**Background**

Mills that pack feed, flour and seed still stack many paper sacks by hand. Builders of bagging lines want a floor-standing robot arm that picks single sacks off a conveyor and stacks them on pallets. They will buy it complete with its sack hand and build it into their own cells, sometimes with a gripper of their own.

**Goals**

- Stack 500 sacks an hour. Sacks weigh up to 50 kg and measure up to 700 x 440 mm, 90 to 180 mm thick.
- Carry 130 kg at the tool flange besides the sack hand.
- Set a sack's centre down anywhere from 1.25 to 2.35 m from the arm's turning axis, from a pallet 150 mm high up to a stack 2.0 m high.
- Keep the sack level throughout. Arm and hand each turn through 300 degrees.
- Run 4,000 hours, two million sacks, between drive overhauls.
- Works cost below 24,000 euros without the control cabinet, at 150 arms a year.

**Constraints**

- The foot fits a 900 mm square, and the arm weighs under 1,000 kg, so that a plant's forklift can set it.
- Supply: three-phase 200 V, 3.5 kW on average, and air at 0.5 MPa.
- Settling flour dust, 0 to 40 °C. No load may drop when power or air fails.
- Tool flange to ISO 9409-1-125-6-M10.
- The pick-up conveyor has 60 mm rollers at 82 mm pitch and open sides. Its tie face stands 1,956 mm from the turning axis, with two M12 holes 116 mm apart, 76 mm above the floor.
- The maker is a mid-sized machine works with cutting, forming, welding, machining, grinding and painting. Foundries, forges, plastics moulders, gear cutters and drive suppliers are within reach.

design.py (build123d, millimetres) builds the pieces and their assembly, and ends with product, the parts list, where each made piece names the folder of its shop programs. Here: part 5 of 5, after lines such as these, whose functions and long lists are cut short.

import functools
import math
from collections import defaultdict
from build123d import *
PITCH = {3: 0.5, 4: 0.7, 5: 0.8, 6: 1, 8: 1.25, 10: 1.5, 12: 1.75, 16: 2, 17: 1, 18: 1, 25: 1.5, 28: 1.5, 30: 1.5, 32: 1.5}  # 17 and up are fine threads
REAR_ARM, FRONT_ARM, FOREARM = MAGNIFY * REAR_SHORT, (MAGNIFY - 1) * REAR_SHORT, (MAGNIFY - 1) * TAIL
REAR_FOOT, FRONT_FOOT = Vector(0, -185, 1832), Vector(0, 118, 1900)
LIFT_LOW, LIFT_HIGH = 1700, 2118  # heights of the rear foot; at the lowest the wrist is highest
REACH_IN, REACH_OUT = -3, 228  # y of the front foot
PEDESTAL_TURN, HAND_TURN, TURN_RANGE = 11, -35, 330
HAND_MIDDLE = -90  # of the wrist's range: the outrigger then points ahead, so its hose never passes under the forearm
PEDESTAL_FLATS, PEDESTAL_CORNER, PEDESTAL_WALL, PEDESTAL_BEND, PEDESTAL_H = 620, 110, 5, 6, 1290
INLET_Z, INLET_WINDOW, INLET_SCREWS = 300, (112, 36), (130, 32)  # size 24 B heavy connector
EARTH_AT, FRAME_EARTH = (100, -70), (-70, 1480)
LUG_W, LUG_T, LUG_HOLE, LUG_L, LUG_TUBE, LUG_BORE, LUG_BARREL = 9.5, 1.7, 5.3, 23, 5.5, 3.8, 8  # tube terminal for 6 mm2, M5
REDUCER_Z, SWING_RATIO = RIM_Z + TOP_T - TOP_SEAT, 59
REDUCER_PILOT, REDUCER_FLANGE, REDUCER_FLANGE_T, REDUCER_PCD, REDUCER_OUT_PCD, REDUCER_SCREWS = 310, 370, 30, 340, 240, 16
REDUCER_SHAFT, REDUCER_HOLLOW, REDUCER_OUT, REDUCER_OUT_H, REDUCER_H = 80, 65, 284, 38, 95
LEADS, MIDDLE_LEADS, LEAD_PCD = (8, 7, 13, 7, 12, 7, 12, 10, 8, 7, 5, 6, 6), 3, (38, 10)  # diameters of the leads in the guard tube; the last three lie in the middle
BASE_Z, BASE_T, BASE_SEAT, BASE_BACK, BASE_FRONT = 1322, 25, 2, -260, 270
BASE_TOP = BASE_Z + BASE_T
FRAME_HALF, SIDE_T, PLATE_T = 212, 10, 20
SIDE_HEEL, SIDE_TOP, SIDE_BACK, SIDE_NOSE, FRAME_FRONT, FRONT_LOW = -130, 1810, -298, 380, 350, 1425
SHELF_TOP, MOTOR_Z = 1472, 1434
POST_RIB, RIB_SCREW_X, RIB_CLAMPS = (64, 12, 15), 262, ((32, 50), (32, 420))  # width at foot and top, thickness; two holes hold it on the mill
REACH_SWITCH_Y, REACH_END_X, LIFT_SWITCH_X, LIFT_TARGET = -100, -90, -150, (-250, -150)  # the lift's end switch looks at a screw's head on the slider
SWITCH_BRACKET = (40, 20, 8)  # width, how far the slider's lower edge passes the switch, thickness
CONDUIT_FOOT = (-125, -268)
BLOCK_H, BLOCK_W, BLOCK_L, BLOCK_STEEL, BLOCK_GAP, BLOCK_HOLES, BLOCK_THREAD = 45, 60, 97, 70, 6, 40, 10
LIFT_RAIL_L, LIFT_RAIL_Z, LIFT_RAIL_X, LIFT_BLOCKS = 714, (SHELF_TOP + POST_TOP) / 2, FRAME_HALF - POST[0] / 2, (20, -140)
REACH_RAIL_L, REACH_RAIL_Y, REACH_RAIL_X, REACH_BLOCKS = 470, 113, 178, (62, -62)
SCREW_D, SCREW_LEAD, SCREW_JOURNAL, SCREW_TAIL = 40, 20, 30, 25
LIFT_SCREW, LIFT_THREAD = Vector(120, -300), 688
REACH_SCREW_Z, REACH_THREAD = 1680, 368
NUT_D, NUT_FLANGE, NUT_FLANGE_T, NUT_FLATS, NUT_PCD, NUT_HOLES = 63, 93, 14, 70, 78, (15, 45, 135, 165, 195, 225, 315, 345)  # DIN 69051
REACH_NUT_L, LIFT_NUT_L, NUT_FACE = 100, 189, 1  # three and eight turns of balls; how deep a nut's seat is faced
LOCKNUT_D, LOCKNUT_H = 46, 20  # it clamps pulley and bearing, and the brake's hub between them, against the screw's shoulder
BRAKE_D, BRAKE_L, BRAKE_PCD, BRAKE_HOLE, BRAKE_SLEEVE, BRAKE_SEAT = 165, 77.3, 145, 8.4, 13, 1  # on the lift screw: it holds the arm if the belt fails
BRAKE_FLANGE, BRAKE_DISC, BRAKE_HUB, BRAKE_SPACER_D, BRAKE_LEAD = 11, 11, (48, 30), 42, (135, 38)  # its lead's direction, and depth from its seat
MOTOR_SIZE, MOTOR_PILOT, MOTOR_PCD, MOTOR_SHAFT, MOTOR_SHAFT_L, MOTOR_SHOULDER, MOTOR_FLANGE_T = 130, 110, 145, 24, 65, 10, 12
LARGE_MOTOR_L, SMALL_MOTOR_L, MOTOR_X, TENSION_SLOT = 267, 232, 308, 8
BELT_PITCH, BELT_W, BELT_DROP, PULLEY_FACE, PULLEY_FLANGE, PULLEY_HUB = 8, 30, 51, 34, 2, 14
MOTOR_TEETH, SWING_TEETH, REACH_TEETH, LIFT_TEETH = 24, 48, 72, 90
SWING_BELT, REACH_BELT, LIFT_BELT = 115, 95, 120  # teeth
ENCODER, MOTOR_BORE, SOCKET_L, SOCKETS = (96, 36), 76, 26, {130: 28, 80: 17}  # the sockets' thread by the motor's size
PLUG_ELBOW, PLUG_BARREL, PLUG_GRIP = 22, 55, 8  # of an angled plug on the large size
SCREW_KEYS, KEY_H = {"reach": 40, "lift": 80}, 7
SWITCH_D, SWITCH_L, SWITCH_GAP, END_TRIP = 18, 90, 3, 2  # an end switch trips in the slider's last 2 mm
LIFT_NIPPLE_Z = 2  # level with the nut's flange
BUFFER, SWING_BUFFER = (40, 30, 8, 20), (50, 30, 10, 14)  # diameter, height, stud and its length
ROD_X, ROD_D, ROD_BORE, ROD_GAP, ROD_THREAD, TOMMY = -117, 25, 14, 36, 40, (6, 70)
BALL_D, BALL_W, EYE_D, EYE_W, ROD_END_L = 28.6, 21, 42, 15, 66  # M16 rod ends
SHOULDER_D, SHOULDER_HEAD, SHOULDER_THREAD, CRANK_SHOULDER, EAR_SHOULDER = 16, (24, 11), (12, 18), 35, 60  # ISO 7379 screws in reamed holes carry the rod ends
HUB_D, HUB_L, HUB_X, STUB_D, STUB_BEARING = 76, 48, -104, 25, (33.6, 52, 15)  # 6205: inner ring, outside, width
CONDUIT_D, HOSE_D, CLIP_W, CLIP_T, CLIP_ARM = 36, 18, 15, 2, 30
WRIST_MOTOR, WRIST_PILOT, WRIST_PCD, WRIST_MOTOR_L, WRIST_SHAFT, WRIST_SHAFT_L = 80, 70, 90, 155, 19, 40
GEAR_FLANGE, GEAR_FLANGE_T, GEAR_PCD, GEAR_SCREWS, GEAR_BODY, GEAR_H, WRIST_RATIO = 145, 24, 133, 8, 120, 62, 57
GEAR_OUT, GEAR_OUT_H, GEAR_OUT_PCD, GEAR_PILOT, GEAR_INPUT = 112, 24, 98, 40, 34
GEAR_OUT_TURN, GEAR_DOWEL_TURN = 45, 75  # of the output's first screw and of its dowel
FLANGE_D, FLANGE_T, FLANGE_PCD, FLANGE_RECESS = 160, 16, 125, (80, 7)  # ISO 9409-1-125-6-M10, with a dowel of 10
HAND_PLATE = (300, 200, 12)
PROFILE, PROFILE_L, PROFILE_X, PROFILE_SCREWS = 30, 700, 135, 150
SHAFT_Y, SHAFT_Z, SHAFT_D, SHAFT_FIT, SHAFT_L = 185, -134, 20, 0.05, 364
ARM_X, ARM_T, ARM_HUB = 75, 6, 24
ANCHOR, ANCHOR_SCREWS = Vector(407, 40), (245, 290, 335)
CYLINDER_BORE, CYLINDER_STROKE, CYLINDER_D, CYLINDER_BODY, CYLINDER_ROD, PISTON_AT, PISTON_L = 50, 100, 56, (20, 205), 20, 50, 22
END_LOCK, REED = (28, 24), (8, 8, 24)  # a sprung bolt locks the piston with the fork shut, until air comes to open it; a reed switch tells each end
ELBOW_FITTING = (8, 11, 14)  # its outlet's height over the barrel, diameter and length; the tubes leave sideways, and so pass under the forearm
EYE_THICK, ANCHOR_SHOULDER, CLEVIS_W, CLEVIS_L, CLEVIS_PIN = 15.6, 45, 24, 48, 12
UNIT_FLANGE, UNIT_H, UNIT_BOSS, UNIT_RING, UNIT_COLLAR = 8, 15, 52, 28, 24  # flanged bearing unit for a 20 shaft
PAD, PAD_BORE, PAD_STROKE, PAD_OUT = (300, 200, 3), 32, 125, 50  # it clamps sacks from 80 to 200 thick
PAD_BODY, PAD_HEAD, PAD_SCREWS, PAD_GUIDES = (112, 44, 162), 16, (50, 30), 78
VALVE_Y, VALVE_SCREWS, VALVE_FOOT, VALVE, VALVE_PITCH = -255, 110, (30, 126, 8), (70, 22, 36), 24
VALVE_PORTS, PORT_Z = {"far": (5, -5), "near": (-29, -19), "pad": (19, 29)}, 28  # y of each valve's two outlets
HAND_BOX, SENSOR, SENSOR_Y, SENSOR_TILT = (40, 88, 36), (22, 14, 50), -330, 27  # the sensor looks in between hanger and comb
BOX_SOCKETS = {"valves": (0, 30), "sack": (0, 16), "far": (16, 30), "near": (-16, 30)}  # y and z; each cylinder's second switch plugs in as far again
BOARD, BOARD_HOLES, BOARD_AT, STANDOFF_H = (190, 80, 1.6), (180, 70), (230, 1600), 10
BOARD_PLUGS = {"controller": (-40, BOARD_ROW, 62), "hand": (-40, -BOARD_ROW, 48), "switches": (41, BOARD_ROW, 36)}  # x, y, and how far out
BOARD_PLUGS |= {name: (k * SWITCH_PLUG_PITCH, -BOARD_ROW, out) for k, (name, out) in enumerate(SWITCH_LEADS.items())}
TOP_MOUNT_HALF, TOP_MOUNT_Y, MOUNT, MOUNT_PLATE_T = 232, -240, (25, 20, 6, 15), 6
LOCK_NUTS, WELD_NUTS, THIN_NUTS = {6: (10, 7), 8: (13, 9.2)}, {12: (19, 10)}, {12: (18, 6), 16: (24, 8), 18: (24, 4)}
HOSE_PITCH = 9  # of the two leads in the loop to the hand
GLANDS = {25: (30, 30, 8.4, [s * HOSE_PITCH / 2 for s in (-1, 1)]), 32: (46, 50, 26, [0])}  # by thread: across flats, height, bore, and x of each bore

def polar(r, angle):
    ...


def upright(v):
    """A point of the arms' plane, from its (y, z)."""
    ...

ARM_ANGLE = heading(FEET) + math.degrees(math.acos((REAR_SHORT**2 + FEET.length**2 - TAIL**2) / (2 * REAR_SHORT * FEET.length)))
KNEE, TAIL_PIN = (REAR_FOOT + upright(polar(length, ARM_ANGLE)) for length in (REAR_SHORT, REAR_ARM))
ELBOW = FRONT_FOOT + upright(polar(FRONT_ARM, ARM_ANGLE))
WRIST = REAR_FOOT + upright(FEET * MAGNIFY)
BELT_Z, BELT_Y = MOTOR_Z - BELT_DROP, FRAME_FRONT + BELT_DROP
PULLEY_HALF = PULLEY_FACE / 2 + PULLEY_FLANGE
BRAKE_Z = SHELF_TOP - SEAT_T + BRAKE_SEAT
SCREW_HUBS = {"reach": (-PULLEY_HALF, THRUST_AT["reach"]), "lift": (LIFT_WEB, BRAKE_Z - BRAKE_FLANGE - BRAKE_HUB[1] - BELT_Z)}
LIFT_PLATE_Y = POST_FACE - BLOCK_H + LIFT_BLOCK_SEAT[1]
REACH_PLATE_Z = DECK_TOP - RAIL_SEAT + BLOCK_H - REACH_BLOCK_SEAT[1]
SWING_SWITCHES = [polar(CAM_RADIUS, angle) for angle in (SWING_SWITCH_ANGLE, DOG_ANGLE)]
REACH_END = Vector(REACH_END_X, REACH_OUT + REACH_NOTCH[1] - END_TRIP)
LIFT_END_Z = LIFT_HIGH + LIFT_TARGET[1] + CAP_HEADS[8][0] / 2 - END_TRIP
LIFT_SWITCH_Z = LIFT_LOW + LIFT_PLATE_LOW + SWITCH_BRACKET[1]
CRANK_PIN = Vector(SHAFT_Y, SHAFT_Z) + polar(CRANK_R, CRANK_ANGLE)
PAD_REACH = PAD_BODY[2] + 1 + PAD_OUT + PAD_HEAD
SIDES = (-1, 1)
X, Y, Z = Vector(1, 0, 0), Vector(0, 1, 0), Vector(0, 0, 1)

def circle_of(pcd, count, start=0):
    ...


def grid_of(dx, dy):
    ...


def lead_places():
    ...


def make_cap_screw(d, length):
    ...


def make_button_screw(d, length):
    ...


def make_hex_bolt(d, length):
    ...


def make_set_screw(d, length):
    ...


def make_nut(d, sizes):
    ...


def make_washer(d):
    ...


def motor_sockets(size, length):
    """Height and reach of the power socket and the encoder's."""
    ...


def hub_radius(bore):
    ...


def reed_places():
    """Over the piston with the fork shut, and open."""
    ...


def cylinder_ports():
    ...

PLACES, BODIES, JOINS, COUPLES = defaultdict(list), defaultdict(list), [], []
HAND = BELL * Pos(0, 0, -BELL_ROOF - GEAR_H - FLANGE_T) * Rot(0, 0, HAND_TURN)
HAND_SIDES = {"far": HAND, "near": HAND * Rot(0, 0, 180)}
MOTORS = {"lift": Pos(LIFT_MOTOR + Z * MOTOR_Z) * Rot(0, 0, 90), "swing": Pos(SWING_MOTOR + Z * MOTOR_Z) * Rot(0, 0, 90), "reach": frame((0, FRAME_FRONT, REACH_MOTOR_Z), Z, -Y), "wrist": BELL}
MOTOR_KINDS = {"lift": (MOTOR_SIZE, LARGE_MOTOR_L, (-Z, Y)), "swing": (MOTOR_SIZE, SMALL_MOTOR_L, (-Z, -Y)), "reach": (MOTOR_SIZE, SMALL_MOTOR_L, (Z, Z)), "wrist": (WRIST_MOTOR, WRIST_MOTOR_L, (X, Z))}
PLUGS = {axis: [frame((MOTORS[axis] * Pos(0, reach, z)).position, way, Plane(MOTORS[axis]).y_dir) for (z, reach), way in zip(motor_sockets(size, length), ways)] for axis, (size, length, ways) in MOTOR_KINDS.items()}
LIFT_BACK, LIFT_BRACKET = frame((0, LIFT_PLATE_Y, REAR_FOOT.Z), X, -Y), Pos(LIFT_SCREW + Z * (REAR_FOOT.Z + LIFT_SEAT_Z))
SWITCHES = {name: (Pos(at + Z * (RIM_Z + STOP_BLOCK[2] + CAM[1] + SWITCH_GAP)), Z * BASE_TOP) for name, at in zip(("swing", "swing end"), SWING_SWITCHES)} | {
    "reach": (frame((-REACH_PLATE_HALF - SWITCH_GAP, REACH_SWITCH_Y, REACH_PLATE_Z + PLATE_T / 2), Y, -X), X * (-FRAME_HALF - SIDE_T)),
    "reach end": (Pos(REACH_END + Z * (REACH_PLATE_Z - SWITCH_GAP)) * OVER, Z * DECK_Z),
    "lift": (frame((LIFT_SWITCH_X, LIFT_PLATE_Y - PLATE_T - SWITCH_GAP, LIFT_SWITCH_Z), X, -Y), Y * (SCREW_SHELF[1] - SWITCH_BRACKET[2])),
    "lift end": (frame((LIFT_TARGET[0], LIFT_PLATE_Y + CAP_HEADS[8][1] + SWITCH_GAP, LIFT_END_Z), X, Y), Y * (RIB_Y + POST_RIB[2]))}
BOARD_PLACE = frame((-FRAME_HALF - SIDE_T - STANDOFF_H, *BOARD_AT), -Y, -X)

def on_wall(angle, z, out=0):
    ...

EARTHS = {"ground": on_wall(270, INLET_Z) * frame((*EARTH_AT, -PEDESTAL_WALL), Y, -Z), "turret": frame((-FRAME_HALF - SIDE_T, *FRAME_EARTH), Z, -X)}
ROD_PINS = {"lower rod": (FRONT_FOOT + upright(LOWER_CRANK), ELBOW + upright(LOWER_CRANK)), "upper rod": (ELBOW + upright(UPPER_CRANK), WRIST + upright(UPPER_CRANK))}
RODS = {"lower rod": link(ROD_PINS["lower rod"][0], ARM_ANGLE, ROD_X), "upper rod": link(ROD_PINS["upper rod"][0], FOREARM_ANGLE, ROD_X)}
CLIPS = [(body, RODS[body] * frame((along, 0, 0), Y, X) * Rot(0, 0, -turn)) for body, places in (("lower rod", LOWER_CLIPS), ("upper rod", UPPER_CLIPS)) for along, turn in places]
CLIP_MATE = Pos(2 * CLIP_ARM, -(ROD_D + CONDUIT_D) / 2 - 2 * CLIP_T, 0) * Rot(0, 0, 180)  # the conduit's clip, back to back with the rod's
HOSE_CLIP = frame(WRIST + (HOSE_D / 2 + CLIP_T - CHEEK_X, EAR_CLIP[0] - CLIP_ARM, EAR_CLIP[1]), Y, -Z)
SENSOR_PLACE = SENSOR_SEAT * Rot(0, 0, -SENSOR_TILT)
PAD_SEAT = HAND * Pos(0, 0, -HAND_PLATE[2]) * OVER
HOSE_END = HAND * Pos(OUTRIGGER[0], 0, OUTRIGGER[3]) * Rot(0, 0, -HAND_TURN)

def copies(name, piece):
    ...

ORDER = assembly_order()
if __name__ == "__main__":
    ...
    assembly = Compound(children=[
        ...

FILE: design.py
        *copies("Cap screw M8x35", make_cap_screw(8, 35)),  # Cap screw M8x35
        *copies("Cap screw M8x45", make_cap_screw(8, 45)),  # Cap screw M8x45
        *copies("Cap screw M8x55", make_cap_screw(8, 55)),  # Cap screw M8x55
        *copies("Cap screw M8x90", make_cap_screw(8, 90)),  # Cap screw M8x90
        *copies("Cap screw M10x25", make_cap_screw(10, 25)),  # Cap screw M10x25
        *copies("Cap screw M10x30", make_cap_screw(10, 30)),  # Cap screw M10x30
        *copies("Cap screw M10x35", make_cap_screw(10, 35)),  # Cap screw M10x35
        *copies("Cap screw M12x30", make_cap_screw(12, 30)),  # Cap screw M12x30
        *copies("Cap screw M12x45", make_cap_screw(12, 45)),  # Cap screw M12x45
        *copies("Hex bolt M12x20", make_hex_bolt(12, 20)),  # Hex bolt M12x20
        *copies("Hex bolt M12x25", make_hex_bolt(12, 25)),  # Hex bolt M12x25
        *copies("Lock nut M6", make_nut(6, LOCK_NUTS)),  # Lock nut M6
        *copies("Lock nut M8", make_nut(8, LOCK_NUTS)),  # Lock nut M8
        *copies("Thin nut M12", make_nut(12, THIN_NUTS)),  # Thin nut M12
        *copies("Thin nut M16", make_nut(16, THIN_NUTS)),  # Thin nut M16
        *copies("Thread-locked button screw M6x12", make_button_screw(6, 12)),  # Thread-locked button screw M6x12
        *copies("Thread-locked cap screw M8x16", make_cap_screw(8, 16)),  # Thread-locked cap screw M8x16
        *copies("Thread-locked cap screw M8x25", make_cap_screw(8, 25)),  # Thread-locked cap screw M8x25
        *copies("Thread-locked cap screw M10x25", make_cap_screw(10, 25)),  # Thread-locked cap screw M10x25
        *copies("Thread-locked set screw M5x5", make_set_screw(5, 5)),  # Thread-locked set screw M5x5
        *copies("Thread-locked set screw M6x10", make_set_screw(6, 10)),  # Thread-locked set screw M6x10
        *copies("Thread-locked set screw M8x25", make_set_screw(8, 25)),  # Thread-locked set screw M8x25
        *copies("Thread-locked set screw M8x35", make_set_screw(8, 35)),  # Thread-locked set screw M8x35
        *copies("Thread-locked thin nut M12", make_nut(12, THIN_NUTS)),  # Thread-locked thin nut M12
        *copies("Washer M5", make_washer(5)),  # Washer M5
        *copies("Washer M8", make_washer(8)),  # Washer M8
        *copies("Washer M10", make_washer(10)),  # Washer M10
        *copies("Washer M12", make_washer(12)),  # Washer M12
        *copies("Weld nut M12", make_nut(12, WELD_NUTS)),  # Weld nut M12
    ])

    # ------------------------------------------------------------ Pieces

    BLUE, CREAM, STEEL, STAINLESS = "#1f3a93 paint", "#e4e0cf paint", "mild steel S235", "stainless steel 304"
    MADE = {
        (STEEL, BLUE): ["Foot plate", "Near wall", "Far wall", "Top rim", "Top plate", "Guard tube", "Guard flange", "Swing stop", "Swing cam", "Hatch cover", "Corner cover", "Floor beam", "Beam plate", "Base plate", "Swing dog", "Side plate",
                        "Front plate", "Deck", "Screw shelf", "Motor shelf", "Switch bracket", "Lead bracket", "Lift stop", "Post", "Post rib", "Mount arm", "Jack lug", "Left mount plate", "Right mount plate", "Reach stop", "Mount post", "Tail block", "Reach plate",
                        "Reach lug", "Reach nut block", "Lift plate", "Lift lug", "Lift nut seat", "Rear tube", "Mitre plate", "Mitre lid", "Rear foot", "Rear cheek", "Foot web",
                        "Rear boss", "Link plate", "Link boss", "Lower rod", "Elbow bracket", "Bracket hub", "Bracket rib", "Hub cap", "Upper rod", "Pivot cap"],
        (STEEL, CREAM): ["Front tube", "Tube lid", "Front foot", "Foot boss", "Front cheek", "Forearm side", "Forearm belly", "Forearm back", "Arm boss", "High ear", "Low ear"],
        ("structural steel S355", BLUE): ["Level lever"],
        ("alloy steel 42CrMo4", "ground steel"): ["Arm pin", "Link pin", "Foot pin", "Elbow pin"],
        ("steel C45", "blackened steel"): ["Foot spacer", "Brake spacer", "Tool flange", "Centring ring"],
        ("aluminium A356", CREAM): ["Wrist bell"],
        ("aluminium 6061-T6", "aluminium"): ["Hand plate", "Outrigger"],
        ("aluminium 6063-T6", "aluminium"): ["Hand rail"],
        (STAINLESS, "stainless steel"): ["Hanger", "Anchor plate", "Fork shaft", "Fork arm", "Fork lever", "Comb bar", "Tine", "Top pad", "Seam strap"],
        ("stainless steel 303", "stainless steel"): ["Rod spacer", "Wrist spacer", "Anchor spacer"],
        ("ABS", "#e6e2d3 plastic"): ["Left shroud", "Right shroud"],
        ("FR4", "green"): ["Junction board"]}
    pieces = {name: {"folder": name.lower().replace(" ", "_"), "material": material, "finish": finish} for (material, finish), names in MADE.items() for name in names}
    pieces["Rear boss"]["folder"] = pieces["Arm boss"]["folder"]
    STANDARDS = {"Cap screw": "ISO4762", "Button screw": "ISO7380", "Hex bolt": "ISO4017", "Set screw": "ISO4026", "Lock nut": "ISO7040", "Thin nut": "ISO4035", "Washer": "ISO7089"}
    STANDARDS |= {f"Thread-locked {kind.lower()}": number for kind, number in STANDARDS.items()}  # the same screws, set with locking fluid
    pieces |= {name: {"bought": f"{STANDARDS[kind]} {size}"} for name in PLACES for kind, _, size in [name.rpartition(" ")] if kind in STANDARDS}
    pieces |= {"Dowel": {"bought": "ISO2338 10x24"}, "Small dowel": {"bought": "ISO2338 8x24"}, "E-clip": {"bought": "DIN6799 9"}}
    pieces |= {f"{name} bearing {ring} ring": {"bought": f"BEARING {size}"} for name, size in (("Hub", 6205), ("Tail", 6005)) for ring in ("inner", "outer")}

    def thread(male, d, z0, z1, *points, pitch=None):
        return [{"male": male, "d": d, "pitch": pitch or PITCH[d], "from": [p.X, p.Y, z0], "to": [p.X, p.Y, z1]} for p in points or [Vector()]]

    def side_thread(d, z, r0, r1, male=False):
        return [{"male": male, "d": d, "pitch": PITCH[d], "from": [0, r0, z], "to": [0, r1, z]}]

    def socket_threads(size, length):
        return [t for z, reach in motor_sockets(size, length) for t in side_thread(SOCKETS[size], z, reach - PLUG_GRIP, reach, True)]

    def bought(name, material, finish, *parts, **words):
        """Each part of one unit: its piece, its grams, and its threads if it has any."""
        for piece, grams, *threads in parts:
            pieces[piece] = {"bought": name, "material": material, "finish": finish, "grams": grams, **words} | ({"threads": sum(threads, [])} if threads else {})

    bought("hollow cycloidal reducer 59:1 with main bearings and oil seals, 2450 N m rated, 6100 N m peak, 13000 N m tilting", "steel", "blackened steel",
           ("Swing reducer housing", 35500, thread(False, 12, BASE_Z + BASE_SEAT - REDUCER_Z, BASE_Z + BASE_SEAT - REDUCER_Z - REDUCER_FLANGE_T, *circle_of(REDUCER_PCD, REDUCER_SCREWS, 180 / REDUCER_SCREWS))),
           ("Swing reducer output", 17500, thread(False, 12, 0, 27, *circle_of(REDUCER_OUT_PCD, REDUCER_SCREWS))), ("Swing reducer input", 1700))
    bought("cycloidal reducer 57:1 with sealed output bearing, 167 N m rated, 412 N m peak, 880 N m tilting", "steel", "blackened steel", ("Wrist reducer housing", 3000),
           ("Wrist reducer output", 1500, thread(False, 8, GEAR_H, GEAR_H - 16, *circle_of(GEAR_OUT_PCD, 6, GEAR_OUT_TURN))), ("Wrist reducer input", 200))
    shaft_end = thread(False, 8, -MOTOR_SHAFT_L, 19 - MOTOR_SHAFT_L)
    bought("AC servo motor 200 V 5 kW, 15.9 N m, 47.7 N m peak, 3000 rpm, 130 flange, 24 V brake, absolute encoder, thermal protector", "steel", "black paint",
           ("Large motor", 10500, socket_threads(MOTOR_SIZE, LARGE_MOTOR_L)), ("Large rotor", 5500, shaft_end))
    bought("AC servo motor 200 V 4 kW, 12.7 N m, 38.2 N m peak, 3000 rpm, 130 flange, 24 V brake, absolute encoder, thermal protector", "steel", "black paint",
           ("Small motor", 8500, socket_threads(MOTOR_SIZE, SMALL_MOTOR_L)), ("Small rotor", 4500, shaft_end))
    bought("AC servo motor 200 V 750 W, 2.4 N m, 7.2 N m peak, 3000 rpm, 80 flange, 24 V brake, absolute encoder, thermal protector", "steel", "black paint",
           ("Wrist motor", 2800, socket_threads(WRIST_MOTOR, WRIST_MOTOR_L)), ("Wrist rotor", 800))
    for name, size, grams in (("Motor plug", MOTOR_SIZE, 110), ("Wrist plug", WRIST_MOTOR, 35)):
        bought(f"angled round plug M{SOCKETS[size]}, keyed, with coupling nut and cable clamp", "zinc", "nickel", (name, grams, thread(False, SOCKETS[size], -PLUG_GRIP * size / MOTOR_SIZE, 0)))
    bought("spring-applied brake 80 N m, 24 V 50 W, with flange and hub, bore 30, keyway", "steel", "blackened steel", ("Screw brake", 6950), ("Screw brake disc", 580))

    for axis, length, rating, grams, nut, rail in (("lift", LIFT_THREAD, 95, 7100, 3000, LIFT_RAIL_L), ("reach", REACH_THREAD, 44, 4100, 1700, REACH_RAIL_L)):
        name, hub = axis.capitalize(), SCREW_HUBS[axis][0]
        bought(f"ball screw and nut 40 x 20, thread {length} long, {rating} kN", "bearing steel", "bright steel", (f"{name} screw", grams, thread(True, SCREW_JOURNAL, hub - LOCKNUT_H - 2, hub + 2)), (f"{name} nut", nut))
        bought(f"profile rail and carriage 30, standard, {rail} long, 38.7 kN", "bearing steel", "ground steel",
               (f"{name} rail", round(4.47 * rail)), (f"{name} block", 880, thread(False, 8, BLOCK_H, BLOCK_H - BLOCK_THREAD, *grid_of(BLOCK_HOLES, BLOCK_HOLES))))
        bought(f"parallel key 8 x 7 x {SCREW_KEYS[axis]}, round ends", "steel C45", "bright steel", (f"{name} key", round(0.43 * SCREW_KEYS[axis])))
    bought("flanged double-row angular contact ball bearing 30 x 100 x 38, sealed, 59 kN axial", "bearing steel", "ground steel", ("Thrust outer ring", 1400), ("Thrust inner ring", 400))
    bought("precision locknut M30 x 1.5", "steel", "blackened steel", ("Screw locknut", 140, thread(False, SCREW_JOURNAL, 0, LOCKNUT_H)))
    for name, teeth, bore, grams in (("Motor", MOTOR_TEETH, MOTOR_SHAFT, 800), ("Reach", REACH_TEETH, SCREW_JOURNAL, 2700), ("Lift", LIFT_TEETH, SCREW_JOURNAL, 4200)):
        bought(f"timing pulley HTD 8M, {teeth} teeth, 30 mm belt, bore {bore}, keyway", "steel C45", "blackened steel", (f"{name} pulley", grams))
    bought(f"timing pulley HTD 8M, {SWING_TEETH} teeth, 30 mm belt, bore {REDUCER_SHAFT}, keyway", "steel C45", "blackened steel",
           ("Swing pulley", 2100, side_thread(6, PULLEY_HALF + PULLEY_HUB / 2, REDUCER_SHAFT / 2, hub_radius(REDUCER_SHAFT))))
    bought("shaft end washer 8.4 x 32 x 4", "steel C45", "blackened steel", ("End washer", 23))
    for name, teeth in (("Swing", SWING_BELT), ("Reach", REACH_BELT), ("Lift", LIFT_BELT)):
        bought(f"timing belt round-tooth 8 mm, 30 wide, endless, {teeth * BELT_PITCH} long, {teeth} teeth", "rubber", "black rubber", (f"{name} belt", round(1.15 * teeth)), flexible=True)
    bought("taper roller bearing 32008, 40 x 68 x 19", "bearing steel 100Cr6", "ground steel", ("Taper cup", 89), ("Taper cone", 181))
    bought("rotary shaft seal 50 x 68 x 8, type A, nbr", "rubber", "black rubber", ("Lip seal", 30))
    stud = {"male": True, "d": 16, "pitch": PITCH[16], "from": [ROD_END_L - ROD_THREAD, 0, 0], "to": [ROD_END_L, 0, 0]}
    bought("spherical rod end with M16 stud, bore 16, lined", "zinc steel", "zinc steel", ("Rod end", 132, [stud]), ("Rod end ball", 53))
    bought("spherical rod end with left-hand M16 stud, bore 16, lined", "zinc steel", "zinc steel", ("Left-hand rod end", 132, [stud | {"left": True}]), ("Left-hand rod end ball", 53))
    bought("thin hexagon nut M16, left-hand", "zinc steel", "zinc steel", ("Left-hand nut", 20, [t | {"left": True} for t in thread(False, 16, 0, THIN_NUTS[16][1])]))
    for name, length in (("Crank screw", CRANK_SHOULDER), ("Ear screw", EAR_SHOULDER), ("Shoulder screw", ANCHOR_SHOULDER)):
        bought(f"shoulder screw 16 x {length}, M12, ISO 7379, 12.9", "alloy steel 12.9", "blackened steel", (name, round(52 + 1.58 * length), thread(True, SHOULDER_THREAD[0], 0, -SHOULDER_THREAD[1])))
    bought("diamond locating pin DIN 6321 C, head 8 g6 x 10, shank 6 n6, hardened and ground", "tool steel", "ground steel", ("Diamond pin", 4.3))
    bought("circlip DIN 471 for a 25 shaft", "spring steel", "blackened steel", ("Circlip", 1.8), flexible=True)
    bought("shim ring DIN 988, 26 x 37 x 1, chosen to suit", "steel", "bright steel", ("Shim", 4.3))
    bought("push-in edge bush for a bore of 56", "rubber EPDM", "black rubber", ("Guard bush", 4))
    bought("slit grommet for thirteen leads, hole 60, sheet 5", "rubber EPDM", "black rubber", ("Lead grommet", 30))
    bought("bare ring terminal 6 mm2, M5", "copper, tinned", "tin", ("Earth lug", 2.2))
    bought("cable tie 4.8 x 200, nylon, 220 N", "PA6", "black plastic", ("Cable tie", 1), flexible=True)
    bought("hexagon weld nut DIN 929 M12", "mild steel", BLUE, ("Weld nut M12", 16, thread(False, 12, 0, WELD_NUTS[12][1])))
    bought("straight cone grease nipple M6", "zinc steel", "zinc steel", ("Grease nipple", 3.1, thread(True, 6, 0, -5.5)))
    for name, (d, height, stud, length), grams in (("Buffer", BUFFER, 70), ("Swing buffer", SWING_BUFFER, 105)):
        bought(f"urethane buffer {d} x {height} with steel stud M{stud}", "rubber", "black rubber", (name, grams, thread(True, stud, 0, -length)))
    bought("rubber mount 25 x 20 M6, steel stud and tapped hole", "rubber", "black rubber", ("Rubber mount", 28, thread(True, 6, 0, -MOUNT[3]), thread(False, 6, MOUNT[1], MOUNT[1] - 8)))
    bought("rubber washer 6 x 16 x 2", "rubber EPDM", "light grey", ("Rubber washer", 0.5))
    bought("clip-on edge trim for 3 mm sheet, 10 deep, cut to length, left", "rubber EPDM", "black rubber", ("Left trim", 70), flexible=True)
    bought("clip-on edge trim for 3 mm sheet, 10 deep, cut to length, right", "rubber EPDM", "black rubber", ("Right trim", 90), flexible=True)
    for name, d in (("Rod clip", ROD_D), ("Conduit clip", CONDUIT_D), ("Hose clip", HOSE_D)):
        bought(f"lined steel P-clip for {d} mm pipe, M6", "zinc steel", "zinc steel", (name, round(0.7 * d)))
    bought("oval flanged bearing unit, shaft 20, bolts 71 apart, with grub screw", "steel", "blackened steel", ("Unit housing", 110),
           ("Unit ring", 50, side_thread(5, UNIT_COLLAR - 4.5, -SHAFT_D / 2, -UNIT_RING / 2)))
    bought("round air cylinder 50 x 100 with rear eye and rod clevis, double-acting, 980 N at 5 bar, end lock 1340 N, two reed switches", "aluminium", "black paint", ("Fork cylinder", 1100), ("Fork piston", 600))
    bought("guided air cylinder 32 x 125, double-acting, 400 N at 5 bar", "aluminium", "aluminium", ("Pad cylinder", 1750, thread(False, 6, 0, 14, *grid_of(*PAD_SCREWS))),
           ("Pad piston", 900, thread(False, 6, PAD_REACH, PAD_REACH - 12, *grid_of(*PAD_SCREWS))))
    bought("clevis pin 12 x 24 with groove", "zinc steel", "zinc steel", ("Clevis pin", 29))
    bought("T-slot nut for 30 profile, slot 8, M6", "mild steel", "zinc steel", ("Slot nut", 9, thread(False, 6, 1.5, -6)))
    bought("end cap for 30 x 30 profile, with ribbed push-in peg", "PA6", "light grey plastic", ("Profile cap", 2.4))
    bought("manifold of three 5/2 solenoid valves, two coils each, 24 V DC 1 W, with inlet check valve, pressure switch, silencers and push-in fittings", "aluminium", "grey paint", ("Valve block", 480))
    bought("sensor and valve junction box 24 V, 4 A, with plug sockets", "PA6", "dark grey plastic", ("Hand junction box", 180))
    bought("photoelectric sensor 24 V 20 mA with green lamp", "ABS", "black plastic", ("Sack sensor", 30))
    bought("inductive proximity switch M18 x 1, 24 V 10 mA, with M12 plug", "brass", "nickel", ("Home switch", 70, thread(True, SWITCH_D, 0, SWITCH_L - 10)))
    bought("inductive proximity switch M18 x 1, normally closed, 24 V 10 mA, with M12 plug", "brass", "nickel", ("End switch", 70, thread(True, SWITCH_D, 0, SWITCH_L - 10)))
    bought("thin hexagon nut M18 x 1", "brass", "nickel", ("Switch nut", 8, thread(False, SWITCH_D, 0, THIN_NUTS[SWITCH_D][1])))
    bought("heavy-duty connector, size 24 B, bulkhead housing with power, signal and air inserts, 40 A", "aluminium", "grey paint", ("Inlet", 420))
    bought("cable gland M25 x 1.5, nylon, with an insert for two leads of 8", "PA6", "black plastic", ("Hose gland", 22, thread(True, 25, 0, -9)))
    bought("conduit gland M32 x 1.5, nylon", "PA6", "black plastic", ("Conduit gland", 55, thread(True, 32, 0, -9)))
    bought("brass board spacer M3 x 10 with stud", "brass", "brass", ("Standoff", 2.2, thread(True, 3, 0, -6), thread(False, 3, STANDOFF_H, STANDOFF_H - 6)))

    pieces["Base plate"]["threads"] = thread(False, SWITCH_D, 0, BASE_T, *[Vector(-p.X, p.Y) for p in SWING_SWITCHES])
    pieces["Deck"]["threads"] = thread(False, SWITCH_D, 0, -PLATE_T, REACH_END)
    pieces["Post rib"]["threads"] = thread(False, SWITCH_D, 0, POST_RIB[2], Vector(-LIFT_TARGET[0] - FRAME_HALF, LIFT_END_Z - SHELF_TOP))
    pieces["Side plate"]["threads"] = thread(False, SWITCH_D, 0, SIDE_T, Vector(REACH_SWITCH_Y, REACH_PLATE_Z + PLATE_T / 2 - BASE_TOP))
    pieces["Switch bracket"]["threads"] = thread(False, SWITCH_D, 0, SWITCH_BRACKET[2])

    # ------------------------------------------------------------ Joints

    def joint(name, kind, on, at, axis, moves=None, **words):
        return {"name": name, "type": kind, "on": on, "moves": moves or name, "at": list(at), "axis": list(axis), **words}

    half_turn, pad_range = TURN_RANGE / 2, [PAD_OUT - PAD_STROKE, PAD_OUT]
    # The ends of the levelling rods are ball joints, which work as hinges here
    joints = [
        joint("swing", "hinge", "ground", Z * PEDESTAL_H, Z, "turret", range=[PEDESTAL_TURN - half_turn, PEDESTAL_TURN + half_turn]),
        joint("reach", "slide", "turret", FRONT_FOOT, Y, "reach slider", range=[REACH_IN - FRONT_FOOT.Y, REACH_OUT - FRONT_FOOT.Y]),
        joint("lift", "slide", "turret", REAR_FOOT, Z, "lift slider", range=[LIFT_LOW - REAR_FOOT.Z, LIFT_HIGH - REAR_FOOT.Z]),
        joint("rear arm", "hinge", "lift slider", REAR_FOOT, X),
        joint("front arm", "hinge", "reach slider", FRONT_FOOT, X),
        joint("link", "hinge", "reach slider", FRONT_FOOT, X),
        joint("forearm", "hinge", "front arm", ELBOW, X),
        joint("bracket", "hinge", "front arm", ELBOW + X * HUB_X, X),
        joint("lower rod", "hinge", "reach slider", RODS["lower rod"].position, X),
        joint("upper rod", "hinge", "bracket", RODS["upper rod"].position, X),
        joint("wrist pivot", "hinge", "forearm", WRIST, X, "wrist"),
        joint("wrist", "hinge", "wrist", HAND.position, Z, "hand", range=[HAND_MIDDLE - HAND_TURN + s * half_turn for s in SIDES]),
        joint("pad", "slide", "hand", PAD_SEAT.position, Z, range=pad_range),
        joint("swing input", "hinge", "turret", Z * BELT_Z, Z),
        joint("lift screw", "hinge", "turret", LIFT_SCREW + Z * SHELF_TOP, Z),
        joint("reach screw", "hinge", "turret", (0, FRAME_FRONT, REACH_SCREW_Z), Y),
        *[joint(f"{axis} rotor", "hinge", "wrist" if axis == "wrist" else "turret", at.position, Plane(at).z_dir) for axis, at in MOTORS.items()]]
    loops = [{"between": list(pair), "at": list(at), "axis": list(X)} for *pair, at in (
        ("link", "rear arm", KNEE), ("forearm", "rear arm", TAIL_PIN), ("lower rod", "bracket", ROD_PINS["lower rod"][1] + X * ROD_X), ("upper rod", "wrist", ROD_PINS["upper rod"][1] + X * ROD_X))]
    # The controller stops each slider just short of its buffers; both are given as one place
    stops = [{"joint": name, "at": joints[k]["range"][end], "between": pair} for name, k, end, *pair in (
        ("reach", 1, 0, "Reach plate-1", "Buffer-1"), ("reach", 1, 1, "Reach plate-1", "Buffer-3"), ("lift", 2, 0, "Lift plate-1", "Buffer-5"), ("lift", 2, 1, "Lift plate-1", "Buffer-7"))]
    stops += [{"joint": "pad", "at": at, "between": ["Pad piston-1", "Pad cylinder-1"]} for at in pad_range]
    # Belt and screw pass 90% of a motor's torque, belt and swing reducer 85%, the wrist's reducer 80%. A fork's cylinder is rated as it pulls the fork shut; its end lock then holds it.
    drives = [
        {"joint": "swing", "by": ["Small motor-1", "Small rotor-1"], "rated": 1274, "peak": 3830, "speed": 150, "brake": True},
        {"joint": "reach", "by": ["Small motor-2", "Small rotor-2"], "rated": 10800, "peak": 32400, "speed": 310, "brake": True},
        {"joint": "lift", "by": ["Large motor-1", "Large rotor-1"], "rated": 16850, "peak": 50600, "speed": 265, "brake": True},
        {"joint": "wrist", "by": ["Wrist motor-1", "Wrist rotor-1"], "rated": 110, "peak": 325, "speed": 300, "brake": True},
        {"joint": "pad", "by": ["Pad cylinder-1", "Pad piston-1"], "rated": 300, "peak": 400, "speed": 300}]
    for k, (name, side) in enumerate(HAND_SIDES.items(), 1):
        along, eye, pin = Plane(side).x_dir, *((side * Pos(-ARM_X, p.X, p.Y)).position for p in (ANCHOR, CRANK_PIN))
        parts = [f"Fork cylinder-{k}", f"Fork piston-{k}"]
        joints += [joint(f"{name} fork", "hinge", "hand", (side * Pos(0, SHAFT_Y, SHAFT_Z)).position, along), joint(f"{name} cylinder", "hinge", "hand", eye, along),
                   joint(f"{name} piston", "slide", f"{name} cylinder", eye, (pin - eye).normalized(), range=[0, CYLINDER_STROKE])]
        loops.append({"between": [f"{name} piston", f"{name} fork"], "at": list(pin), "axis": list(along)})
        stops += [{"joint": f"{name} piston", "at": at, "between": parts} for at in (0, CYLINDER_STROKE)]
        drives.append({"joint": f"{name} piston", "by": parts, "rated": 825, "peak": 980, "speed": 300, "brake": True})
    units = [{"follows": follows, "drive": drive, "ratio": ratio, "between": [f"{first}-1", f"{second}-1"], "unit": True} for follows, drive, ratio, first, second in (
        ("swing input", "swing", SWING_RATIO, "Swing reducer input", "Swing reducer output"), ("wrist rotor", "wrist", -WRIST_RATIO, "Wrist reducer input", "Wrist reducer output"),
        ("lift screw", "lift", -360 / SCREW_LEAD, "Lift screw", "Lift nut"), ("reach screw", "reach", -360 / SCREW_LEAD, "Reach screw", "Reach nut"))]

    # ------------------------------------------------------------ Cables

    def run(body, d, *corners):
        """Points of a lead that runs straight from corner to corner, with bends of three and a half diameters' radius."""
        corners = [Vector(c) for c in corners]
        ways = [(b - a).normalized() for a, b in zip(corners, corners[1:])]
        points = [(corners[0], ways[0])]
        for corner, before, after in zip(corners[1:], ways, ways[1:]):
            cut = 3.5 * d * math.tan(math.radians(before.get_angle(after)) / 2)
            points += [(corner - before * cut, before), (corner + after * cut, after)]
        return [[body, list(p), list(way)] for p, way in points + [(corners[-1], ways[-1])]]

    def held(body, at, way):
        return [[body, list(at), list(Vector(way).normalized())]]

    def off(place, x, y, z):
        return (place * Pos(x, y, z)).position

    def socket(axis, k, out):
        """The corners by which a lead comes to a motor's power plug (0) or its encoder's (1)."""
        scale = MOTOR_KINDS[axis][0] / MOTOR_SIZE
        return [off(PLUGS[axis][k], PLUG_BARREL * scale + x, 0, PLUG_ELBOW * scale) for x in (out, 0)]

    def plug(name):
        """The corners by which a lead comes down on a plug of the junction board."""
        x, y, rise = BOARD_PLUGS[name]
        return off(BOARD_PLACE, x, y, rise), off(BOARD_PLACE, x, y, BOARD[2] + 7)

    def riser(k, finish, rise, *corners):
        """From the inlet, slack up the pedestal, through guard tube and grommet, then on in the frame."""
        d, bore, inlet = LEADS[k], lead_places()[k], on_wall(270, INLET_Z)
        across, row, deep = ((k - 4.5) * 11, 0, -130) if k < len(LEADS) - MIDDLE_LEADS else ((k - 11) * 11, -12, -170)
        return d, finish, (run("ground", d, off(inlet, across, row, -16), off(inlet, across, row, deep), off(inlet, across, 160, deep))
                           + run("turret", d, bore + Z * (PEDESTAL_H - 150), bore + Z * rise, *corners))

    def through(clip, way):
        """Where the conduit passes one of its clips."""
        body, at = CLIPS[clip]
        return held(body, (at * CLIP_MATE).position, Plane(at).z_dir * way)

    def into_conduit(x, y):
        foot = Vector(CONDUIT_FOOT) + (x, y)
        return foot + (10 * x + 40, 150, 1380), foot + Z * 1380, foot + Z * SHELF_TOP

    def along_rod(d, x, y):
        """Out of the conduit's end, and tied along the top of the upper rod."""
        end, rod = CLIPS[-1][1] * CLIP_MATE, RODS["upper rod"]
        return (held("upper rod", off(end, x / 2, y / 2, CLIP_W), Plane(rod).x_dir)
                + [p for along in (650, FOREARM - 260) for p in held("upper rod", off(rod, along, ROD_D / 2 + 6 + y, 4 + x), Plane(rod).x_dir)])

    def hose_loop(d, x):
        """From the rod to the clip on the high ear, and in a free loop down to the outrigger."""
        clip, tip, shift = HOSE_CLIP.position, HOSE_END.position, X * x
        return (held("wrist", WRIST + (x + 20, 30, 160), (0, 0.4, -1)) + held("wrist", clip + (x, -35, -35), Y) + held("wrist", clip + shift, Z) + held("wrist", WRIST + (x - 70, 125, 330), (-0.25, 0.1, 1))
                + held("wrist", WRIST + (-200, 270 + x, 465 + x), (-0.7, 0.8, 0)) + held("hand", tip + (x - 18, 75, 330), (-0.1, -0.1, -1))
                + run("hand", d, tip + shift + Z * GLANDS[25][1], tip + shift - Z * 80, off(HAND, -200, x, -75)))

    wrist_power, wrist_signal = socket("wrist", 0, 32), socket("wrist", 1, 30)
    window = lambda name, y, z: (Vector(-165, y, z), Vector(plug(name)[0].X, y, z), *plug(name))
    switch = lambda name, out: [off(SWITCHES[name][0], 0, 0, SWITCH_L + z) for z in (0, out)]
    brake_lead = [LIFT_SCREW + polar(BRAKE_D / 2 + out, BRAKE_LEAD[0]) + Z * (BRAKE_Z - BRAKE_LEAD[1]) for out in (72, 0)]
    grease = [off(LIFT_BACK, LIFT_SCREW.X, LIFT_NIPPLE_Z, z) for z in (NUT_FACE, LIFT_PLATE_Y - LIFT_SCREW.Y + NUT_FLANGE / 2)]
    lug = lambda body: [off(EARTHS[body], LUG_L - LUG_W / 2 + out, 0, LUG_TUBE / 2) for out in (42, 0)]
    earth_pin = [off(on_wall(270, INLET_Z), 45, -12, deep) for deep in (-16, -43)]
    in_hand = lambda *points: [off(HAND, *p) for p in points]
    deck, (far_box, valve_top) = PORT_Z - HAND_PLATE[2], (-VALVE_Y - HAND_BOX[1] / 2, VALVE_Y + VALVE_PITCH + VALVE[1] / 2)

    def air_line(name, port, y):
        """From the valves to a fitting on a fork's cylinder."""
        barrel = PLACES["Fork cylinder"][name == "near"]
        height, _, length = ELBOW_FITTING
        outlet, beside = (off(barrel, out, CYLINDER_D / 2 + height, cylinder_ports()[port]) for out in (length, 56 - 8 * port))
        valve, x = off(HAND, VALVE[0] / 2 - PROFILE_X, VALVE_Y + y, deck), -63 - 8 * port
        on_cylinder = run(f"{name} cylinder", 6, outlet + Plane(barrel).x_dir * 8, outlet)
        if name == "near":
            return run("hand", 6, valve, *in_hand((10, VALVE_Y + y, deck)))[:-1] + on_cylinder
        under = in_hand((x + 20, VALVE_Y + y, deck), (x, -120, -35), (x, 35, -35), (x + 44, 80, -35))
        return run("hand", 6, valve, *under, beside - Plane(barrel).y_dir * (98 - 15 * port), beside)[:-1] + on_cylinder

    def from_box(y, z, out):
        """The corners by which a lead leaves a socket of the hand's junction box."""
        return in_hand(*[(PROFILE_X - HAND_BOX[0] / 2 - x, y - VALVE_Y, z - HAND_PLATE[2]) for x in (0, out)])

    def past_pad(z):
        """Under the hand's plate, between the pad's cylinder and the near fork's lever."""
        return in_hand((44, 120, z), (62, 45, z), (62, -45, z), (36, -120, z))

    def reed_lead(name, k):
        """From the hand's junction box to one of a cylinder's two switches."""
        barrel, (y, z) = PLACES["Fork cylinder"][name == "near"], BOX_SOCKETS[name]
        way = past_pad(-48 - 8 * k) + in_hand((8 * k - 8, -200, -20)) if name == "near" else []
        return run("hand", 4, *from_box((2 - k) * y, z, 40 + 8 * k), *way) + held(f"{name} cylinder", off(barrel, CYLINDER_D / 2 + REED[0] - 1, 0, reed_places()[k]), -Plane(barrel).x_dir)

    # The cabinet stands apart. It takes three-phase 200 V through a breaker of 30 A, 3.5 kVA in the mean, and holds the four servo amplifiers, the fused 24 V supply
    # and the two-channel stop circuit, whose contactors cut the amplifiers and drop the brakes. All leads begin at the inlet
    #   Lift amplifier, 200 V, 24 A, 72 A peak: lead of 13 (4 x 4 mm2 with earth, and a pair for the brake, 24 V 0.9 A); encoder, 5 V, lead of 7
    #   Swing and reach amplifiers, 200 V, 20 A, 60 A peak: leads of 12 (4 x 3.5 mm2 and the brake's pair, 24 V 0.9 A); encoders, leads of 7
    #   Wrist amplifier, 200 V, 4.5 A, 14 A peak: lead of 8 (4 x 0.75 mm2 and the brake's pair, 24 V 0.4 A); encoder, lead of 7; both pass through the conduit
    #   Brake on the lift screw, 24 V 2.1 A: lead of 6 from a relay of its own, which also drops when the lift's amplifier finds its load gone
    #   24 V, 2 A, with the hand's inputs and outputs: lead of 10 (14 cores) to the junction board, and on through conduit and loop to the hand's junction box
    #   (lead of 8). That feeds six valve coils (1 W each) and the pressure switch (lead of 5), the sack sensor and the forks' four reed switches (leads of 4)
    #   Three home switches and three end switches, 24 V 10 mA each: leads of 5 to the junction board, and a lead of 6 from there; an end switch opens the stop circuit
    #   Earth: two leads of 5 (6 mm2) from the inlet to a screw of their own on the pedestal and on the frame; each motor has its lead's earth core
    #   Air, 0.5 MPa: tube of 8 through conduit and loop to the valves; tubes of 6 to both ends of the three cylinders
    # The four leads in the conduit are drawn only outside it. They have couplings under its gland, so that the swing belt can be changed
    BLACK, ORANGE, GREEN, GREY, EARTH, AIR = "black rubber", "#c8611c rubber", "#2e6b3a rubber", "#77797c rubber", "#9bb82e plastic", "#d9d4c3 plastic"
    cables = [{"d": d, "finish": finish, "through": points} for d, finish, points in (
        riser(2, ORANGE, 1565, *socket("lift", 0, 62)), riser(1, GREEN, 1605, (160, -50, 1605), *socket("lift", 1, 52)),
        riser(4, ORANGE, 1572, *socket("swing", 0, 70)), riser(3, GREEN, 1590, (160, -25, 1590), *socket("swing", 1, 38)),
        riser(6, ORANGE, 1612, *socket("reach", 0, 54)), riser(5, GREEN, 1588, *socket("reach", 1, 30)),
        riser(7, GREY, 1605, *window("controller", 70, 1635)), riser(12, GREY, 1618, (-80, 15, 1618), *window("switches", 40, 1665)), riser(11, BLACK, 1612, (10, -100, 1612), *brake_lead),
        riser(0, BLACK, 1560, (-20, -110, 1560), *into_conduit(5, -5)), riser(9, BLACK, 1575, (-60, -110, 1575), *into_conduit(5, 5)),
        riser(8, AIR, 1545, (-110, -90, 1545), *into_conduit(-5, -5)),
        riser(10, EARTH, 1590, (-245, FRAME_EARTH[0], 1590), *lug("turret")), (5, EARTH, run("ground", 5, *earth_pin, off(EARTHS["ground"], 80, 0, 38), *lug("ground"))),
        (8, BLACK, run("turret", 8, *window("hand", 20, 1532)[::-1], (-150, -80, 1532), *into_conduit(-5, 5))),
        (5, GREY, run("turret", 5, *switch("swing", 50), (-186, 85, 1562), *window("swing", 85, 1562)[1:])),
        (5, GREY, run("turret", 5, *switch("swing end", 25), *window("swing end", 95, 1548))),
        (5, GREY, run("turret", 5, *switch("reach", 24), (-325, 100, 1680), *plug("reach"))),
        (5, GREY, run("turret", 5, *switch("reach end", 30), *window("reach end", 55, 1600))),
        (5, GREY, run("turret", 5, *switch("lift", 24), (-302, -470, LIFT_SWITCH_Z), (-302, 120, 1500), *plug("lift"))),
        (5, GREY, run("turret", 5, *switch("lift end", 24), (-288, 60, 1700), *plug("lift end"))),
        (4, "brass", run("lift slider", 4, *grease)),  # the grease pipe from the nipple to the lift's nut
        (CONDUIT_D, "#3a3a3e rubber", held("turret", Vector(CONDUIT_FOOT) + Z * (SHELF_TOP + GLANDS[32][1]), Z) + held("turret", (CONDUIT_FOOT[0], -195, 1730), Z)
         + held("turret", (-122, -315, 1990), Z) + held("lower rod", (-115, -120, 2205), upright(polar(1, 45))) + through(0, 1)
         + held("lower rod", off(RODS["lower rod"], 620, 10, -52), upright(polar(1, ARM_ANGLE - 10))) + through(1, 1)
         + held("bracket", ELBOW + (-230, -150, 10), upright(polar(1, 50))) + held("bracket", ELBOW + (-226, 156, 190), Y) + through(2, 1) + through(3, 1)),
        (8, BLACK, along_rod(8, 0, 0) + held("wrist", WRIST + (5, 125, 185), (0.7, 1, -0.1)) + run("wrist", 8, wrist_power[0] + Z * 60, *wrist_power)),
        (7, BLACK, along_rod(7, 9, -2) + held("wrist", WRIST + (-20, 125, 175), (0.4, 1, 0)) + run("wrist", 7, *wrist_signal)[-1:]),
        (8, AIR, along_rod(8, 9, 7) + hose_loop(8, HOSE_PITCH / 2)[:-1] + run("hand", 8, *in_hand((-260, 4, -75), (-200, 4, -75), (-200, -120, deck), (-PROFILE_X, -140, deck), (-PROFILE_X, valve_top, deck)))),
        (8, BLACK, along_rod(8, 0, 9) + hose_loop(8, -HOSE_PITCH / 2)[:-1] + run("hand", 8, *in_hand((-260, -4, -75), (-180, -4, -70), (-90, 40, -70), (76, 46, -70), (76, 150, deck), (PROFILE_X, 150, deck), (PROFILE_X, far_box, deck)))),
        (5, GREY, run("hand", 5, *from_box(*BOX_SOCKETS["valves"], 64), *past_pad(-32), *in_hand((-60, VALVE_Y + VALVE_PITCH, deck + 8), (VALVE[0] / 2 - PROFILE_X, VALVE_Y + VALVE_PITCH, deck + 8)))),
        (4, GREY, run("hand", 4, *from_box(*BOX_SOCKETS["sack"], 56), *past_pad(-40), *in_hand((-30, -275, -52), (-200, -275, -52)), *[off(SENSOR_PLACE, 0, -30, SENSOR[1] + out) for out in (36, 0)])),
        *[(4, GREY, reed_lead(name, k)) for name in HAND_SIDES for k in (0, 1)],
        *[(6, BLACK, air_line(name, port, y)) for name in HAND_SIDES for port, y in enumerate(VALVE_PORTS[name])],
        *[(6, BLACK, run("hand", 6, *in_hand((VALVE[0] / 2 - PROFILE_X, VALVE_Y + y, deck - 8), (x, VALVE_Y + y, deck - 8), (x, -130, z), (x, -PAD_BODY[1] / 2, z)))) for y, (x, z) in zip(VALVE_PORTS["pad"], ((-12, -30), (12, -160)))])]

    forks = lambda stroke: {f"{name} piston": stroke for name in HAND_SIDES}
    product = {
        "name": "Pantograph sack palletizer",
        "yearly": 150,
        "pieces": pieces,
        "bodies": dict(BODIES),
        "joins": JOINS,
        "joints": joints,
        "loops": loops,
        "stops": stops,
        "couples": units + COUPLES,
        "drives": drives,
        "tools": [{"on": "Tool flange-1", "at": list(HAND.position + Z * FLANGE_RECESS[1]), "payload_kg": 130}],
        "cables": cables,
        "order": ORDER,
        "show": [{"move": {"swing": 15, "wrist": 35, "reach": 25, "lift": 150, "pad": PAD_OUT} | forks(CYLINDER_STROKE), "seconds": 1.0},
                 {"move": {"lift": 207}, "seconds": 0.5}, {"move": forks(0) | {"pad": 0}, "seconds": 0.55},
                 {"move": {"lift": 20, "reach": -50}, "seconds": 1.15},
                 {"move": {"swing": -75, "wrist": -55, "reach": 70, "lift": 100}, "seconds": 1.5},
                 {"move": forks(CYLINDER_STROKE), "seconds": 0.55},
                 {"move": {"swing": 0, "wrist": 0, "reach": 0, "lift": 0} | forks(0), "seconds": 1.3}],
        "tolerances": {"together": [*[["Side plate", part] for part in ("Base plate", "Deck", "Front plate", "Post")], ["Lift plate", "Lift nut seat"], ["Wrist bell", "High ear"], ["Wrist bell", "Low ear"]]},
        "stands": False,
        "mounted": ["Foot plate-1"],
        "spec": {"grams": 755000, "volts": 200, "watts": 3500, "mates": [["Tool flange-1", "PCD 125"]]}}
